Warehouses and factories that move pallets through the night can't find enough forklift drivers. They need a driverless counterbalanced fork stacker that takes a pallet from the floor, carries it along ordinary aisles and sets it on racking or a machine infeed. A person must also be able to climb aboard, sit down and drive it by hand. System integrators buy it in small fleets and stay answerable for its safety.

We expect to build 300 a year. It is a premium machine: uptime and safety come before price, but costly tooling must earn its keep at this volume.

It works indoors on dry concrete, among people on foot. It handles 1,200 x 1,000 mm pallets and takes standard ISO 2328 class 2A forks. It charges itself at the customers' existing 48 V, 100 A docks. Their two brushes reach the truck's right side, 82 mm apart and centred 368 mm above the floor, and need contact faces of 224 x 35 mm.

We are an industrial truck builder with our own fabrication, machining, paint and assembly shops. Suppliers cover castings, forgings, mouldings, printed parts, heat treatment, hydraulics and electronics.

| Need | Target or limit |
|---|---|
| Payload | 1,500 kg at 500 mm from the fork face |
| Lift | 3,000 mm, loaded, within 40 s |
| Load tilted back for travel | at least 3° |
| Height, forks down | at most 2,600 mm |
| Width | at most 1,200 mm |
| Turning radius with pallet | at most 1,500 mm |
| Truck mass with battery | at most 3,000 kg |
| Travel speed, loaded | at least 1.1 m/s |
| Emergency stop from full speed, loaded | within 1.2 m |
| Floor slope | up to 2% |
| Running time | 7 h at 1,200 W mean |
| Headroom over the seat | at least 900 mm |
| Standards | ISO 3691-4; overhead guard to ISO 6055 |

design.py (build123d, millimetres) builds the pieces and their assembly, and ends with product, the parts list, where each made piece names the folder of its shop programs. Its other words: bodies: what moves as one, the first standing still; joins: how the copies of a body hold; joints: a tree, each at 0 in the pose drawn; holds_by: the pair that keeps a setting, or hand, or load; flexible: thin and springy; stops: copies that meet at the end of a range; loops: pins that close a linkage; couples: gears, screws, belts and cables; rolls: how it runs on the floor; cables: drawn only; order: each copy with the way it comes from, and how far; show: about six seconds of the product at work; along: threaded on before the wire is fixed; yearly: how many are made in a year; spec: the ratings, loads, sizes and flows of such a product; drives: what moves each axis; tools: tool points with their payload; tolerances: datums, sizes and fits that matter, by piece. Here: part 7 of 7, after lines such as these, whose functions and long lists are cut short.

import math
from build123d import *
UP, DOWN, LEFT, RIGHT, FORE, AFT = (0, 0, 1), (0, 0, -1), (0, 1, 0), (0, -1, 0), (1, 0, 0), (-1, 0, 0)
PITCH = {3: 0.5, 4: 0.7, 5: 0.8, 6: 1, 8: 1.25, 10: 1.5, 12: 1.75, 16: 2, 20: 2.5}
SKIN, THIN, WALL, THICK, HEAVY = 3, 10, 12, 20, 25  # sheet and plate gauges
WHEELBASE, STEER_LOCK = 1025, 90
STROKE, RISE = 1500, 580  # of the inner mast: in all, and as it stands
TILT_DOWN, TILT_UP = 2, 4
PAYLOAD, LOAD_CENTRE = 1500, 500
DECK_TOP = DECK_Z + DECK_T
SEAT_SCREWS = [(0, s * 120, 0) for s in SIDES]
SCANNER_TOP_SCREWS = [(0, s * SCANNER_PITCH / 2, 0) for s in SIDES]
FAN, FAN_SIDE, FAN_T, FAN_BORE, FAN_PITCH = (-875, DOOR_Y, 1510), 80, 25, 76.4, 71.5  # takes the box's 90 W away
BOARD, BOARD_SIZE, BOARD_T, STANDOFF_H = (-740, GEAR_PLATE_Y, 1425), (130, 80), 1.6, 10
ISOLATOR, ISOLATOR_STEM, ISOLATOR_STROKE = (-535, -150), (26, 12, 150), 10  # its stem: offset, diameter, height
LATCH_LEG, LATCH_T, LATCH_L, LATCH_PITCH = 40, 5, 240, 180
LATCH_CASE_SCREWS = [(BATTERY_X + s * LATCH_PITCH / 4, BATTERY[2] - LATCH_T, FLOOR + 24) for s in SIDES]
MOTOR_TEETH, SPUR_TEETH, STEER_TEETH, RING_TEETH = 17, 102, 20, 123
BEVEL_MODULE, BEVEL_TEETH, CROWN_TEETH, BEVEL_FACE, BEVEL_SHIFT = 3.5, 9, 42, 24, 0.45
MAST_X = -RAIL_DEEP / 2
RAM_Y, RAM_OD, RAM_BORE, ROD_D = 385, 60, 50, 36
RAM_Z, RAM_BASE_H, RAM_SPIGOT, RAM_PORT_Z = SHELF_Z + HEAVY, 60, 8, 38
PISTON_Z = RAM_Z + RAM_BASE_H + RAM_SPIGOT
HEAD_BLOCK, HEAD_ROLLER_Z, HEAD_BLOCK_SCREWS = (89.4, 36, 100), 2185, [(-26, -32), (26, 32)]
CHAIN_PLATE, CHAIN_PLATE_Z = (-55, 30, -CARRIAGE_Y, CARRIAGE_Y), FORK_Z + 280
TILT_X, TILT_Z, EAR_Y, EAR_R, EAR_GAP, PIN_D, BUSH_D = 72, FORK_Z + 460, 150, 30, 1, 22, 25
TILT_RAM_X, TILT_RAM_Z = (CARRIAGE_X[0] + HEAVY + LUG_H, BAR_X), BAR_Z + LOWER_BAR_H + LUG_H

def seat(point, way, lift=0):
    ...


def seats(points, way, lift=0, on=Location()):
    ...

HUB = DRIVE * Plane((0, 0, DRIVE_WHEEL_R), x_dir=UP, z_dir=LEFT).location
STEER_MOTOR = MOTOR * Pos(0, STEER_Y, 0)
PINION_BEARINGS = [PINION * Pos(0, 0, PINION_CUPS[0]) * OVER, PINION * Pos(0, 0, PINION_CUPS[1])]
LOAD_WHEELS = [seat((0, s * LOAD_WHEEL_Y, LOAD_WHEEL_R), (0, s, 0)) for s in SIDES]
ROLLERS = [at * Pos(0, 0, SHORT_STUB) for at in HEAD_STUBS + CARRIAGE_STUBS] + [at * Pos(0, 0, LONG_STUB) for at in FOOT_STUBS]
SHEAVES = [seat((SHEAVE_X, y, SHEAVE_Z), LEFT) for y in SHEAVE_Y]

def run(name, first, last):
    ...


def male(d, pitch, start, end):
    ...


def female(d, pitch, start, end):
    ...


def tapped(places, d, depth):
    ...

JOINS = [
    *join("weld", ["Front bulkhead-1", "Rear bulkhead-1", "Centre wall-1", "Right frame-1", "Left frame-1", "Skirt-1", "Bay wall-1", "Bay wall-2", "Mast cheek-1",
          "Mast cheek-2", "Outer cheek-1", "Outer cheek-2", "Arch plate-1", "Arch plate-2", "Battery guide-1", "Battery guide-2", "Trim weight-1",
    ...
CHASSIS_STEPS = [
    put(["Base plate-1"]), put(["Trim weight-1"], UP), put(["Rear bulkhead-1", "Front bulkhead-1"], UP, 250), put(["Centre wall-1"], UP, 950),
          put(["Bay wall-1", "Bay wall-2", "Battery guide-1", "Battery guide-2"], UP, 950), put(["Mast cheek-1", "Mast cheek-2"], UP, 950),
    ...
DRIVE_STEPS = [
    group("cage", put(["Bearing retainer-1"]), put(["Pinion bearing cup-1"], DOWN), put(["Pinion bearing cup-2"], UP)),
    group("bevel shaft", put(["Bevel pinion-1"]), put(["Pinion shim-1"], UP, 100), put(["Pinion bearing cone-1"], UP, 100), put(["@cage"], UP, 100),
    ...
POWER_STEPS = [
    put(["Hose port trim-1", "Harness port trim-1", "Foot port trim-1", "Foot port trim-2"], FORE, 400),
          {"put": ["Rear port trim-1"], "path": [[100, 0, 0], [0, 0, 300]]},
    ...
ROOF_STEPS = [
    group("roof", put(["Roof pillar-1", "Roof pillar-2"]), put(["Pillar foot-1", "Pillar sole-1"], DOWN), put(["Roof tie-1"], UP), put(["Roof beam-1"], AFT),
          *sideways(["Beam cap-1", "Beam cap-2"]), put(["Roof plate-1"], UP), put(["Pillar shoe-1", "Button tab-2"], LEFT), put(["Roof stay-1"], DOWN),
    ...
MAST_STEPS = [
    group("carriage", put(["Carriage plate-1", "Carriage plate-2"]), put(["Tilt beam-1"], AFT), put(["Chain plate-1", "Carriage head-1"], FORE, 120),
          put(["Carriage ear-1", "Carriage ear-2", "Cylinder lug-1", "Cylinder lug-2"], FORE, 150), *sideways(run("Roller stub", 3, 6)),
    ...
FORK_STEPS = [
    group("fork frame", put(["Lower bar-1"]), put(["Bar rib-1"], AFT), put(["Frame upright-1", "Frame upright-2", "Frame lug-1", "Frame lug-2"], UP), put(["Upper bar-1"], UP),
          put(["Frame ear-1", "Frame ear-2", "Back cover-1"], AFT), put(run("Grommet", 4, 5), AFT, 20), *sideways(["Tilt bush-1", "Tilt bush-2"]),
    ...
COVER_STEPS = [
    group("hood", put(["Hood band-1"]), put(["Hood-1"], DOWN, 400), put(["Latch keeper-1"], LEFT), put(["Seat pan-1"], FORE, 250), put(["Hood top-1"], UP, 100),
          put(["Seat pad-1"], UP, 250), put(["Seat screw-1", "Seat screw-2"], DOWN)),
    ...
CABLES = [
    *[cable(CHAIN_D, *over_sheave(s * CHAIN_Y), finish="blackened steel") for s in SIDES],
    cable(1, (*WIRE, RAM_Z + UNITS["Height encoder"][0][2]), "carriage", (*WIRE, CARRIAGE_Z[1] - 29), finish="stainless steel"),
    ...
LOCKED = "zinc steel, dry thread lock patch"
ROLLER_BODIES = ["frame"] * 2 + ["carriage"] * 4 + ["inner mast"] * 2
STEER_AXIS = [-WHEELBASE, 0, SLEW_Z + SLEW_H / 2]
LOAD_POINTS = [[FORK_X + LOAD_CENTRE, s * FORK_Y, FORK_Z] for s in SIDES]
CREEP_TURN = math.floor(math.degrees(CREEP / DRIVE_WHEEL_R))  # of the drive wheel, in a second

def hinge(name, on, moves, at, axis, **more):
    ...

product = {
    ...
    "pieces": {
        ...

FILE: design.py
        "Contact washer": {"bought": "ISO7089 M8"},
        "Contact block screw": {"bought": "ISO4017 M8x30", "finish": LOCKED},
        "Dock sensor": {"bought": "infrared charger docking sensor 24 V", "material": "zinc", "finish": "zinc steel", "grams": 45},
        "Dock screw": {"bought": "ISO7380 M4x8", "finish": LOCKED},
        "Hood": {"folder": "hood", "material": "mild steel S235", "finish": "#5d696f paint"},
        "Hood band": {"folder": "hood_band", "material": "mild steel S235", "finish": "#5d696f paint"},
        "Hood latch": {"bought": "over-centre toggle latch, 1.6 kN", "material": "steel", "finish": "zinc steel", "grams": 90},
        "Latch keeper": {"bought": "weld-on keeper for a toggle latch", "material": "mild steel S235", "finish": "#5d696f paint", "grams": 14},
        "Hood latch screw": {"bought": "ISO7380 M5x10", "finish": LOCKED},
        "Hood top": {"folder": "hood_top", "material": "mild steel S235", "finish": "#5d696f paint"},
        "Seat pan": {"folder": "seat_pan", "material": "mild steel S235", "finish": "#5d696f paint"},
        "Pan screw": {"bought": "ISO7380 M6x12", "finish": LOCKED},
        "Hood screw": {"bought": "ISO4762 M8x16", "finish": LOCKED},
        "Hood washer": {"bought": "large washer DIN 7349 8.4 x 21 x 4", "material": "steel", "finish": "blackened steel", "grams": 7},
        "Hood top screw": {"bought": "ISO7380 M6x12", "finish": LOCKED},
        "Seat pad": {"bought": "vinyl seat pad 340 x 250 x 30 with presence switch", "material": "PVC", "finish": "black plastic", "grams": 900,
            "threads": tapped(seats(SEAT_SCREWS, DOWN), 6, 12)},
        "Seat screw": {"bought": "ISO7380 M6x12", "finish": LOCKED},
        "Control handle": {"bought": "twin-grip CAN control handle for driving by hand, 24 V", "material": "PA6", "finish": "black plastic", "grams": 2200},
        "Handle screw": {"bought": "ISO4017 M8x20", "finish": LOCKED},
        "Battery deck": {"folder": "battery_deck", "material": "mild steel S235", "finish": "#5d696f paint"},
        "Deck screw": {"bought": "ISO7380 M6x12", "finish": LOCKED},
        "Console cover": {"folder": "console_cover", "material": "ABS", "finish": "#2f3338 plastic"},
        "Console washer": {"bought": "ISO7089 M4"},
        "Console screw": {"bought": "ISO7380 M4x8", "finish": LOCKED},
        "Wheel guard": {"folder": "wheel_guard", "material": "mild steel S235", "finish": "#5d696f paint"},
        "Guard top": {"folder": "guard_top", "material": "mild steel S235", "finish": "#5d696f paint"},
        "Guard screw": {"bought": "ISO7380 M6x12", "finish": LOCKED},
        "Guard tab": {"folder": "guard_tab", "material": "mild steel S235", "finish": "#5d696f paint"},
        "Guard tab screw": {"bought": "ISO7380 M6x12", "finish": LOCKED},
        "Right foot box": {"folder": "right_foot_box", "material": "mild steel S235", "finish": "#4b555d paint"},
        "Left foot box": {"folder": "left_foot_box", "material": "mild steel S235", "finish": "#4b555d paint"},
        "Foot box top": {"folder": "foot_box_top", "material": "mild steel S235", "finish": "#4b555d paint"},
        "Foot box lip": {"folder": "foot_box_lip", "material": "mild steel S235", "finish": "#4b555d paint"},
        "Foot box screw": {"bought": "ISO7380 M6x12", "finish": LOCKED},
        "Bumper rail": {"folder": "bumper_rail", "material": "mild steel S235", "finish": "zinc steel"},
        "Edge rail": {"folder": "edge_rail", "material": "mild steel S235", "finish": "zinc steel"},
        "Bumper screw": {"bought": "ISO7380 M6x12", "finish": LOCKED},
        "Edge screw": {"bought": "ISO7380 M6x12", "finish": LOCKED},
        "Bumper": {"bought": "self-adhesive safety contact edge 40 x 22, 1300 long, 8k2", "material": "rubber EPDM", "finish": "#55534f rubber", "grams": 900},
        "Side edge": {"bought": "self-adhesive safety contact edge 40 x 22, 712 long, 8k2", "material": "rubber EPDM", "finish": "#6e6c67 rubber", "grams": 490},
        "Scanner bracket": {"folder": "scanner_bracket", "material": "mild steel S235", "finish": "#5d696f paint"},
        "Bracket screw": {"bought": "ISO7380 M6x12", "finish": LOCKED},
        "Scanner hanger": {"folder": "scanner_hanger", "material": "mild steel S235", "finish": "#4b555d paint"},
        "Hanger screw": {"bought": "ISO7380 M6x12", "finish": LOCKED},
        "Scanner": {"bought": "laser scanner 24 V 4 W, 10 m", "material": "aluminium", "finish": "#35608f paint", "grams": 110,
            "threads": tapped(seats(SCANNER_TOP_SCREWS, UP), 4, 8)},
        "Scanner window": {"bought": "laser scanner 24 V 4 W, 10 m", "material": "PC", "finish": "black plastic", "grams": 40},
        "Rear scanner screw": {"bought": "ISO7380 M4x8", "finish": LOCKED},
        "Front scanner screw": {"bought": "ISO7380 M4x8", "finish": LOCKED},
        "Status lamp": {"bought": "green LED dome lamp 24 V 2 W, 50 mm, M22", "material": "PC", "finish": "#25e07a plastic", "grams": 60, "threads": male(22, 1.5,
            0, -16)},
        "Blue lamp": {"bought": "blue LED floor line lamp 24 V 6 W, 50 mm, M22", "material": "PC", "finish": "#2468ff plastic", "grams": 80, "threads": male(22,
            1.5, 0, -16)},
        "Sounder": {"bought": "warning sounder 24 V 1 W, M22", "material": "stainless steel 304", "finish": "stainless steel", "grams": 45, "threads": male(22, 1.5,
            0, -16)},
        "Stop button": {"bought": "one-piece emergency stop mushroom switch M22, two NC contacts, plug-in", "material": "PA6", "finish": "red plastic", "grams": 56,
            "threads": male(22, 1.5, 0, -16)},
        "Stop legend": {"bought": "yellow legend disc 60 mm", "material": "PVC", "finish": "yellow plastic", "grams": 3},
        "Key switch": {"bought": "key selector switch 22 mm, off, manual, auto", "material": "zinc", "finish": "chrome", "grams": 70, "threads": male(22, 1.5, 0, -16)},
        "Antenna": {"bought": "outside Wi-Fi puck antenna on an M22 bulkhead connector", "material": "ABS", "finish": "black plastic", "grams": 50,
            "threads": male(22, 1.5, 0, -16)},
        "Panel nut": {"bought": "panel nut M22 x 1.5", "material": "PA6", "finish": "grey plastic", "grams": 3, "threads": female(22, 1.5, 0, 6)},
        "Control box": {"folder": "control_box", "material": "mild steel S235", "finish": "#4b555d paint"},
        "Box end": {"folder": "box_end", "material": "mild steel S235", "finish": "#4b555d paint"},
        "Box door": {"folder": "box_door", "material": "mild steel S235", "finish": "#4b555d paint"},
        "Electronics plate": {"folder": "electronics_plate", "material": "aluminium 5052-H32", "finish": "aluminium"},
        "Box screw": {"bought": "ISO4762 M6x16", "finish": LOCKED},
        "Door screw": {"bought": "ISO7380 M4x8", "finish": LOCKED},
        "Grommet": {"bought": "rubber grommet 18 in a 25 hole, 3 mm panel", "material": "rubber", "finish": "black rubber", "grams": 3},
        "Screen": {"bought": "touch screen 10 inch, 24 V 8 W", "material": "ABS", "finish": "#1c2733 plastic", "grams": 900},
        "Screen screw": {"bought": "ISO7380 M4x12", "finish": LOCKED},
        "Clinch nut": {"bought": "CLINCH M4"},
        "Fan frame": {"bought": "axial fan 80 x 80 x 25, 24 V, 64 m3/h", "material": "pbt, glass-filled", "finish": "black plastic", "grams": 44},
        "Fan rotor": {"bought": "axial fan 80 x 80 x 25, 24 V, 64 m3/h", "material": "pbt, glass-filled", "finish": "dark grey plastic", "grams": 30},
        "Fan screw": {"bought": "ISO7380 M4x12", "finish": LOCKED},
        "Fan nut": {"bought": "ISO4032 M4"},
        "Output board": {"folder": "output_board", "material": "FR4", "finish": "green plastic"},
        "Standoff": {"bought": "male-female hexagon standoff M3 x 10 + 5, 5.5 across flats, brass", "material": "brass", "finish": "brass", "grams": 2,
            "threads": male(3, 0.5, 0, -5) + female(3, 0.5, 3, STANDOFF_H)},
        "Board screw": {"bought": "ISO4762 M3x6", "finish": LOCKED},
        "Battery": {"bought": "lithium iron phosphate traction battery 48 V 200 Ah in a steel case, with BMS protection, thermistors and charge gauge on CAN", "material": "steel",
            "finish": "black paint", "grams": 150000, "threads": tapped(seats(LATCH_CASE_SCREWS, RIGHT, -LATCH_T), 8, 14)},
        "Battery latch": {"folder": "battery_latch", "material": "mild steel S235", "finish": "zinc steel"},
        "Battery slide": {"folder": "battery_slide", "material": "PTFE", "finish": "white plastic"},
        "Slide screw": {"bought": "ISO10642 M5x16", "finish": LOCKED},
        "Service cover": {"folder": "service_cover", "material": "mild steel S235", "finish": "#5d696f paint"},
        "Service cover screw": {"bought": "ISO7380 M6x12", "finish": LOCKED},
        "Latch floor bolt": {"bought": "hex flange bolt M8 x 16, class 8.8, zinc plated, DIN 6921", "material": "steel, class 8.8", "finish": LOCKED, "grams": 15,
            "threads": male(8, PITCH[8], -4, -16)},
        "Latch case bolt": {"bought": "hex flange bolt M8 x 16, class 8.8, zinc plated, DIN 6921", "material": "steel, class 8.8", "finish": LOCKED, "grams": 15,
            "threads": male(8, PITCH[8], -4, -16)},
        "Power pack": {"bought": "hydraulic power pack 48 V 2200 W, gear pump 11 l/min, relief 120 bar, 8 l tank; lift selector, check, holding, proportional lowering and tilt valves",
            "material": "steel", "finish": "black paint", "grams": 25000},
        "Pump bolt": {"bought": "ISO4017 M10x30", "finish": LOCKED},
        "Heat plate": {"folder": "heat_plate", "material": "aluminium 5052-H32", "finish": "aluminium"},
        "Heat plate bolt": {"bought": "hex flange bolt M8 x 20, class 8.8, zinc plated, DIN 6921", "material": "steel, class 8.8", "finish": LOCKED, "grams": 16,
            "threads": male(8, PITCH[8], -4, -20)},
        "Traction driver": {"bought": "traction motor driver 48 V 150 A, CAN, safe torque off, with terminal cover", "material": "aluminium", "finish": "#2b4f86 plastic", "grams": 2600},
        "Pump driver": {"bought": "pump motor driver 48 V 150 A, CAN, with terminal cover", "material": "aluminium", "finish": "#2b4f86 plastic", "grams": 1900},
        "Steering driver": {"bought": "steering servo driver 48 V 30 A, with safe position over CANopen Safety", "material": "aluminium", "finish": "black paint", "grams": 650},
        "Steering fuse": {"bought": "bolted fuse 30 A 80 V in its holder", "material": "bakelite", "finish": "black plastic", "grams": 60},
        "Battery isolator": {"bought": "push-pull battery isolator switch 250 A 48 V, with detents", "material": "PC", "finish": "grey plastic", "grams": 370},
        "Isolator stem": {"bought": "push-pull battery isolator switch 250 A 48 V, with detents", "material": "aluminium", "finish": "aluminium", "grams": 50,
            "threads": male(8, PITCH[8], 0, 10)},
        "Isolator knob": {"bought": "red mushroom knob 50 mm, M8", "material": "PA6", "finish": "red plastic", "grams": 35, "threads": female(8, PITCH[8], 0, 12)},
        "Battery plug": {"bought": "two-pole battery connector 175 A 48 V with four auxiliary contacts, pair with pull grip", "material": "PC", "finish": "blue plastic", "grams": 380},
        "Plug screw": {"bought": "ISO4762 M4x10", "finish": LOCKED},
        "Main fuse": {"bought": "bolted fuse 200 A 80 V in its holder", "material": "bakelite", "finish": "black plastic", "grams": 140},
        "Main contactor": {"bought": "contactor 48 V 200 A, coil 24 V", "material": "bakelite", "finish": "black plastic", "grams": 640},
        "Charge contactor": {"bought": "two-pole contactor 48 V 125 A, coil 24 V", "material": "bakelite", "finish": "black plastic", "grams": 620},
        "Converter": {"bought": "DC-DC converter 48 V to 24 V, 360 W, fused, with enable input", "material": "aluminium", "finish": "aluminium", "grams": 700},
        "Deck terminals": {"bought": "distribution terminal block with blade fuses and keyed sockets", "material": "PA6", "finish": "grey plastic", "grams": 320},
        "Computer": {"bought": "fanless navigation computer 24 V 60 W", "material": "aluminium", "finish": "black paint", "grams": 1900},
        "Safety controller": {"bought": "two-channel safety controller 24 V 10 W with speed monitor, CANopen Safety and inputs", "material": "PC",
            "finish": "yellow plastic", "grams": 480},
        "Network switch": {"bought": "Ethernet switch, 8 ports, 24 V 4 W", "material": "aluminium", "finish": "grey paint", "grams": 220},
        "Radio": {"bought": "Wi-Fi client 24 V 5 W with external antenna", "material": "aluminium", "finish": "grey paint", "grams": 200},
        "Box terminals": {"bought": "signal terminal block with keyed sockets", "material": "PA6", "finish": "grey plastic", "grams": 240},
        "Rear terminals": {"bought": "signal terminal block with keyed sockets", "material": "PA6", "finish": "grey plastic", "grams": 240},
        "Front terminals": {"bought": "signal terminal block with keyed sockets", "material": "PA6", "finish": "grey plastic", "grams": 240},
        "Mast camera": {"bought": "navigation camera for ceiling markers, 24 V 8 W", "material": "aluminium", "finish": "#5d696f paint", "grams": 1500},
        "Rear camera": {"bought": "obstacle depth camera 24 V 5 W", "material": "aluminium", "finish": "black paint", "grams": 260},
        "Height encoder": {"bought": "two-channel draw-wire absolute encoder 3.5 m, CANopen Safety", "material": "aluminium", "finish": "aluminium", "grams": 600},
        "Mast switch": {"bought": "inductive safety switch 40 x 40, range 20 mm, two outputs, 24 V", "material": "pbt, glass-filled", "finish": "black plastic", "grams": 130},
        "Load height sensor": {"bought": "laser load height sensor 24 V", "material": "ABS", "finish": "black plastic", "grams": 70},
        "Flow divider": {"bought": "hydraulic tee block with lowering flow limiter and pressure sensor, 250 bar", "material": "steel", "finish": "zinc steel", "grams": 1300},
        "Pallet camera": {"bought": "pallet depth camera 0.3 to 5 m, 24 V 5 W", "material": "aluminium", "finish": "black paint", "grams": 280},
        "Inclinometer hub": {"bought": "tilt angle encoder (inclinometer) with sensor hub, CAN and Ethernet, 24 V", "material": "aluminium", "finish": "#d9761c plastic",
            "grams": 260},
        "Spot lamp": {"bought": "blue LED warning spot lamp 24 V 6 W on its bracket", "material": "aluminium", "finish": "#232a55 paint", "grams": 280},
        "Pallet switch": {"bought": "pallet presence switch 24 V with a sprung paddle, trips at 3 of 38 mm", "material": "zinc", "finish": "grey paint", "grams": 200},
        "Driver screw": {"bought": "ISO4762 M4x10", "finish": LOCKED},
        "Deck unit screw": {"bought": "ISO4762 M4x8", "finish": LOCKED},
        "Box unit screw": {"bought": "ISO4762 M4x8", "finish": LOCKED},
        "Beam unit screw": {"bought": "ISO4762 M4x8", "finish": LOCKED},
        "Mast unit screw": {"bought": "ISO4762 M4x8", "finish": LOCKED},
        "Terminal screw": {"bought": "ISO4762 M4x10", "finish": LOCKED},
        "Arm unit screw": {"bought": "ISO4762 M4x10", "finish": LOCKED},
        "Bar unit screw": {"bought": "ISO4762 M4x10", "finish": LOCKED},
        "Hub screw": {"bought": "ISO4762 M4x10", "finish": LOCKED},
        "Hose clamp": {"bought": "split polypropylene hose clamp, three ways, 11, 8 and 11 mm", "material": "PP", "finish": "black plastic", "grams": 75},
        "Hose clamp screw": {"bought": "ISO4762 M6x45", "finish": LOCKED},
        "Cable cleat": {"bought": "split nylon cable cleat, two ways, 6 and 4 mm", "material": "PA6", "finish": "black plastic", "grams": 8},
        "Cleat screw": {"bought": "ISO4762 M4x20", "finish": LOCKED},
        "Hose port trim": {"bought": "self-adhesive rubber edge trim, angle 8 x 14 x 2, cut to length", "material": "rubber EPDM", "finish": "black rubber", "grams": 20},
        "Harness port trim": {"bought": "self-adhesive rubber edge trim, angle 8 x 14 x 2, cut to length", "material": "rubber EPDM", "finish": "black rubber",
            "grams": 27},
        "Foot port trim": {"bought": "self-adhesive rubber edge trim, angle 8 x 14 x 2, cut to length", "material": "rubber EPDM", "finish": "black rubber", "grams": 10},
        "Rear port trim": {"bought": "self-adhesive rubber edge trim, angle 8 x 14 x 2, cut to length", "material": "rubber EPDM", "finish": "black rubber", "grams": 30},
        "Wall port trim": {"bought": "self-adhesive rubber edge trim, angle 8 x 14 x 2, cut to length", "material": "rubber EPDM", "finish": "black rubber", "grams": 15},
        "Deck port trim": {"bought": "self-adhesive rubber edge trim, angle 8 x 6 x 2, cut to length", "material": "rubber EPDM", "finish": "black rubber", "grams": 19},
        "Cable bush": {"bought": "rubber cable bush (open grommet) 21 in a 25 hole, 4 long", "material": "rubber EPDM", "finish": "black rubber", "grams": 2},
        "Cowl bush": {"bought": "rubber cable bush (open grommet) 32 in a 36 hole, 15 long", "material": "rubber EPDM", "finish": "black rubber", "grams": 6},
        "Beam plug": {"bought": "rubber blanking plug for a 40 hole", "material": "rubber EPDM", "finish": "black rubber", "grams": 13},
    },
    "bodies": {
        "frame": ["Base plate-1"],
        "right load wheel": ["Load hub-1", "Load tyre-1", "Load bearing outer-1", "Load bearing outer-2", "Wheel brake disc-1", *run("Disc screw", 1, 4)],
        "left load wheel": ["Load hub-2", "Load tyre-2", "Load bearing outer-3", "Load bearing outer-4", "Wheel brake disc-2", *run("Disc screw", 5, 8)],
        "steering": ["Slewing inner-1", *run("Ring screw", 1, 6), "Steering gear-1", "Gear lid-1", "Gear case-1", "Side cover-1", *run("Lid screw", 1, 6),
            "Lid dowel-1", "Lid dowel-2", "Plug ring-1", "Plug ring-2", "Breather plug-1", "Oil plug-1", "Input seal-1", "Bore circlip-1", "Bore circlip-2", "Cover shim-1",
            "Steering stop pin-1", *run("Cover screw", 1, 8), "Cover O-ring-1", "Wheel shaft seal-1", "Wheel bearing cup-1", "Cover bearing cup-1",
            "Pinion bearing cup-1", "Pinion bearing cup-2", "Bearing retainer-1", *run("Retainer screw", 1, 4), *run("Motor bearing outer", 1, 2)],
        "drive wheel": ["Crown shim-1", "Wheel bearing cone-1", "Cover bearing cone-1", "Wheel shaft-1", "Crown spacer-1", "Crown wheel-1", "Crown key-1",
            "Crown key-2", "Shaft nut-1", "Drive hub-1", "Drive tyre-1", *run("Wheel bolt", 1, 5)],
        "bevel shaft": ["Pinion bearing cone-1", "Pinion bearing cone-2", "Bevel pinion-1", "Spur gear-1", "Spur key-1", "Spur key-2", "Pinion shim-1", "Pinion nut-1"],
        "traction rotor": ["Traction rotor-1", *run("Motor bearing inner", 1, 2), "Motor pinion-1", "Motor coupling-1", "Motor key-1", "Motor key-2", "Motor circlip-1",
            "Brake disc-1", "Brake key-1"],
        "steering shaft": ["Steering output-1", "Steering pinion-1", "Steering key-1", "Steering circlip-1"],
        "carriage": [*run("Roller stub", 3, 6), *run("Roller inner", 3, 6), *run("Roller circlip", 3, 6), *run("Pad shim", 3, 6), *run("Wear pad", 3, 6),
            "Chain anchor-3", "Chain anchor-4", "Anchor nut-3", "Anchor nut-4", "Anchor lock nut-3", "Anchor lock nut-4", "Carriage plate-1", "Carriage plate-2",
            "Carriage head-1", "Chain plate-1", "Tilt beam-1", "Carriage ear-1", "Carriage ear-2", "Cylinder lug-1", "Cylinder lug-2", *run("Tilt pin", 1, 3),
            *run("Pin shim", 1, 3), *run("Pin circlip", 1, 3), "Hose clamp-3", "Hose clamp screw-5", "Hose clamp screw-6"],
        "inner mast": ["Foot stub-1", "Foot stub-2", "Roller inner-7", "Roller inner-8", "Roller circlip-7", "Roller circlip-8", "Pad shim-7", "Pad shim-8",
            "Wear pad-7", "Wear pad-8", "Piston-1", "Piston-2", "Piston seal-1", "Piston seal-2", "Piston rod-1", "Piston rod-2", "Rod bolt-1", "Rod bolt-2",
            *run("Inner flange", 1, 4), "Inner web-1", "Inner web-2", "Inner tie-1", "Cap plate-1", "Cap band-1", "Cap rib-1", *run("Sheave hanger", 1, 6),
            "Sheave shaft-1", "Sheave circlip-1", "Sheave circlip-2", *run("Sheave bearing inner", 1, 6), *run("Sheave spacer", 1, 3), *run("Sheave shim", 1, 6),
            *run("Top stop", 1, 2), *run("Stop dog", 1, 2), *run("Dog screw", 1, 2)],
        "roller 1": ["Roller outer-1"],
        "roller 2": ["Roller outer-2"],
        "roller 3": ["Roller outer-3"],
        "roller 4": ["Roller outer-4"],
        "roller 5": ["Roller outer-5"],
        "roller 6": ["Roller outer-6"],
        "roller 7": ["Roller outer-7"],
        "roller 8": ["Roller outer-8"],
        "right sheave": ["Chain sheave-1", "Sheave bearing outer-1", "Sheave bearing outer-2"],
        "left sheave": ["Chain sheave-2", "Sheave bearing outer-5", "Sheave bearing outer-6"],
        "hose pulley": ["Hose pulley-1", "Sheave bearing outer-3", "Sheave bearing outer-4"],
        "fork frame": ["Frame lug-1", "Frame lug-2", "Tilt pin-4", "Pin shim-4", "Pin circlip-4", "Upper bar-1", "Lower bar-1", "Bar rib-1", "Back cover-1", *run("Grommet", 4, 5),
            "Frame upright-1", "Frame upright-2", "Frame ear-1", "Frame ear-2", "Tilt bush-1", "Tilt bush-2", "Backrest side-1", "Backrest side-2",
            "Backrest bar-1", "Backrest bar-2", *run("Backrest slat", 1, 4), *run("Backrest bolt", 1, 4),
            "Fork-1", "Fork-2", "Lock pin-1", "Lock pin-2", "Tip sensor-1", "Tip sensor-2",
            "Tip screw-1", "Tip screw-2", "Pallet camera-1", "Inclinometer hub-1", "Pallet switch-1", "Pallet switch-2", *run("Bar unit screw", 1, 6),
            "Hub screw-1", "Hub screw-2"],
        "tilt barrel": ["Tilt barrel-1"],
        "tilt rod": ["Tilt rod-1"],
        "fan": ["Fan rotor-1"],
        "isolator knob": ["Isolator stem-1", "Isolator knob-1"],
    },
    "joins": JOINS,
    "joints": [
        hinge("steer", "frame", "steering", STEER_AXIS, UP, range=[-STEER_LOCK, STEER_LOCK]),  # the controller's range; the posts stand 2 degrees further
        hinge("traction", "steering", "drive wheel", HUB.position, LEFT),
        hinge("bevel shaft", "steering", "bevel shaft", PINION_BEARINGS[0].position, UP),
        hinge("traction rotor", "steering", "traction rotor", STEER_AXIS, UP),
        hinge("steering shaft", "frame", "steering shaft", STEER_MOTOR.position, UP),
        *[hinge(name, "frame", name, at.position, LEFT) for name, at in zip(("right load wheel", "left load wheel"), LOAD_WHEELS)],
        {"name": "lift", "type": "slide", "on": "frame", "moves": "inner mast", "at": [MAST_X, 0, HEAD_ROLLER_Z], "axis": UP, "range": [-RISE, STROKE - RISE]},
        {"name": "carriage", "type": "slide", "on": "inner mast", "moves": "carriage", "at": [MAST_X, 0, CHAIN_PLATE_Z], "axis": UP, "range": [-RISE, STROKE - RISE]},
        hinge("tilt", "carriage", "fork frame", (TILT_X, 0, TILT_Z), RIGHT, range=[-TILT_DOWN, TILT_UP]),
        hinge("tilt barrel", "carriage", "tilt barrel", (TILT_RAM_X[0], 0, TILT_RAM_Z), LEFT, range=[-1.4, 0.7]),
        {"name": "tilt rod", "type": "slide", "on": "tilt barrel", "moves": "tilt rod", "at": [TILT_RAM_X[1], 0, TILT_RAM_Z], "axis": FORE, "range": [-12.5, 23.5]},
        *[hinge(name, "inner mast", name, at.position, LEFT) for name, at in zip(("right sheave", "hose pulley", "left sheave"), SHEAVES)],
        hinge("fan", "frame", "fan", seat(FAN, LEFT, -SKIN - FAN_T / 2).position, LEFT),
        {"name": "isolator", "type": "slide", "on": "frame", "moves": "isolator knob", "at": [ISOLATOR[0], ISOLATOR[1] + ISOLATOR_STEM[0], DECK_TOP + 40], "axis": UP,
         "range": [-ISOLATOR_STROKE, 0], "holds_by": ["Battery isolator-1", "Isolator stem-1"]},
        *[hinge(f"roller {k + 1}", on, f"roller {k + 1}", at.position, LEFT) for k, (on, at) in enumerate(zip(ROLLER_BODIES, ROLLERS))],
    ],
    "stops": [{"joint": "lift", "at": -RISE, "between": ["Piston-1", "Cylinder base-1"]}, {"joint": "lift", "at": STROKE - RISE, "between": ["Piston-1", "Gland-1"]}],
    "loops": [{"between": ["tilt rod", "fork frame"], "at": [TILT_RAM_X[1], 0, TILT_RAM_Z], "axis": LEFT}],
    "couples": [
        {"follows": "bevel shaft", "drive": "traction", "ratio": -CROWN_TEETH / BEVEL_TEETH, "between": ["Bevel pinion-1", "Crown wheel-1"]},
        {"follows": "traction rotor", "drive": "bevel shaft", "ratio": -SPUR_TEETH / MOTOR_TEETH, "between": ["Motor pinion-1", "Spur gear-1"]},
        {"follows": "steering shaft", "drive": "steer", "ratio": -RING_TEETH / STEER_TEETH, "between": ["Steering pinion-1", "Steering gear-1"]},
        {"follows": "carriage", "drive": "lift", "ratio": 1, "cable": True},
    ],
    "rolls": {"along": FORE, "wheels": [["traction", "Drive tyre-1"], ["right load wheel", "Load tyre-1"], ["left load wheel", "Load tyre-2"]], "driven_by": "traction"},
    "drives": [
        {"joint": "traction", "by": ["Traction stator-1", "Traction rotor-1"], "rated": 175, "peak": 450, "speed": 643, "brake": True, "with": "steer"},
        {"joint": "steer", "by": ["Steering motor-1", "Steering output-1"], "rated": 240, "peak": 480, "speed": 84},
        # The lift's figures are for both cylinders, at 105 and 120 bar. Its brake and the tilt's are load-holding valves
        {"joint": "lift", "by": ["Cylinder tube-1", "Piston-1"], "rated": 41000, "peak": 47000, "speed": 45, "brake": True},
        {"joint": "tilt", "by": ["Tilt barrel-1", "Tilt rod-1"], "rated": 10300, "peak": 11800, "speed": 2, "brake": True},
    ],
    "tools": [{"on": fork, "at": at, "payload_kg": PAYLOAD / 2} for fork, at in zip(["Fork-1", "Fork-2"], LOAD_POINTS)],
    "cables": CABLES,
    "tolerances": {"together": [["Gear case", "Gear lid"], ["Mast cheek", "Outer rail"], ["Mast cheek", "Mast brace"]]},  # the dowel holes are reamed through both
    "order": CHASSIS_STEPS + DRIVE_STEPS + POWER_STEPS + ROOF_STEPS + MAST_STEPS + FORK_STEPS + COVER_STEPS,
    "show": [
        {"light": True, "seconds": 0.2},
        {"move": {"lift": -RISE, "tilt": -1}, "seconds": 0.8},
        {"move": {"traction": CREEP_TURN, "tilt": 0}, "seconds": 1, "steady": True},
        {"move": {"lift": 150 - RISE, "tilt": TILT_UP}, "seconds": 0.5},
        {"move": {"traction": -2 * CREEP_TURN}, "seconds": 1.1},
        {"move": {"steer": STEER_LOCK}, "seconds": 0.5},
        {"move": {"steer": 0}, "seconds": 0.5},
        {"move": {"traction": -CREEP_TURN}, "seconds": 0.5},
        {"move": {"lift": STROKE - RISE}, "seconds": 1.3},
        {"move": {"traction": 0, "tilt": 0}, "seconds": 1, "steady": True},
        {"move": {"lift": 0}, "seconds": 0.8},
    ],
    # The pressure sensor stops lifting at 1,650 kg on the forks and the relief valve opens at about 1,900; the truck would tip at 2,270.
    "spec": {"grams": 2300000, "volts": 48, "watts": 1200, "run_hours": 7, "size": [2590, 1050, 2930],
             "loads": [{"on": fork, "newtons": 9.81 * PAYLOAD / 2, "way": DOWN, "at": at} for fork, at in zip(["Fork-1", "Fork-2"], LOAD_POINTS)],
             "flows": [{"of": "hydraulic oil", "bar": 120, "in": [MAST_X - RAM_OD + 5, RAM_Y, RAM_Z + RAM_PORT_Z], "out": [MAST_X, RAM_Y, PISTON_Z + 20], "bore": 5}]},  # one cylinder's port
}
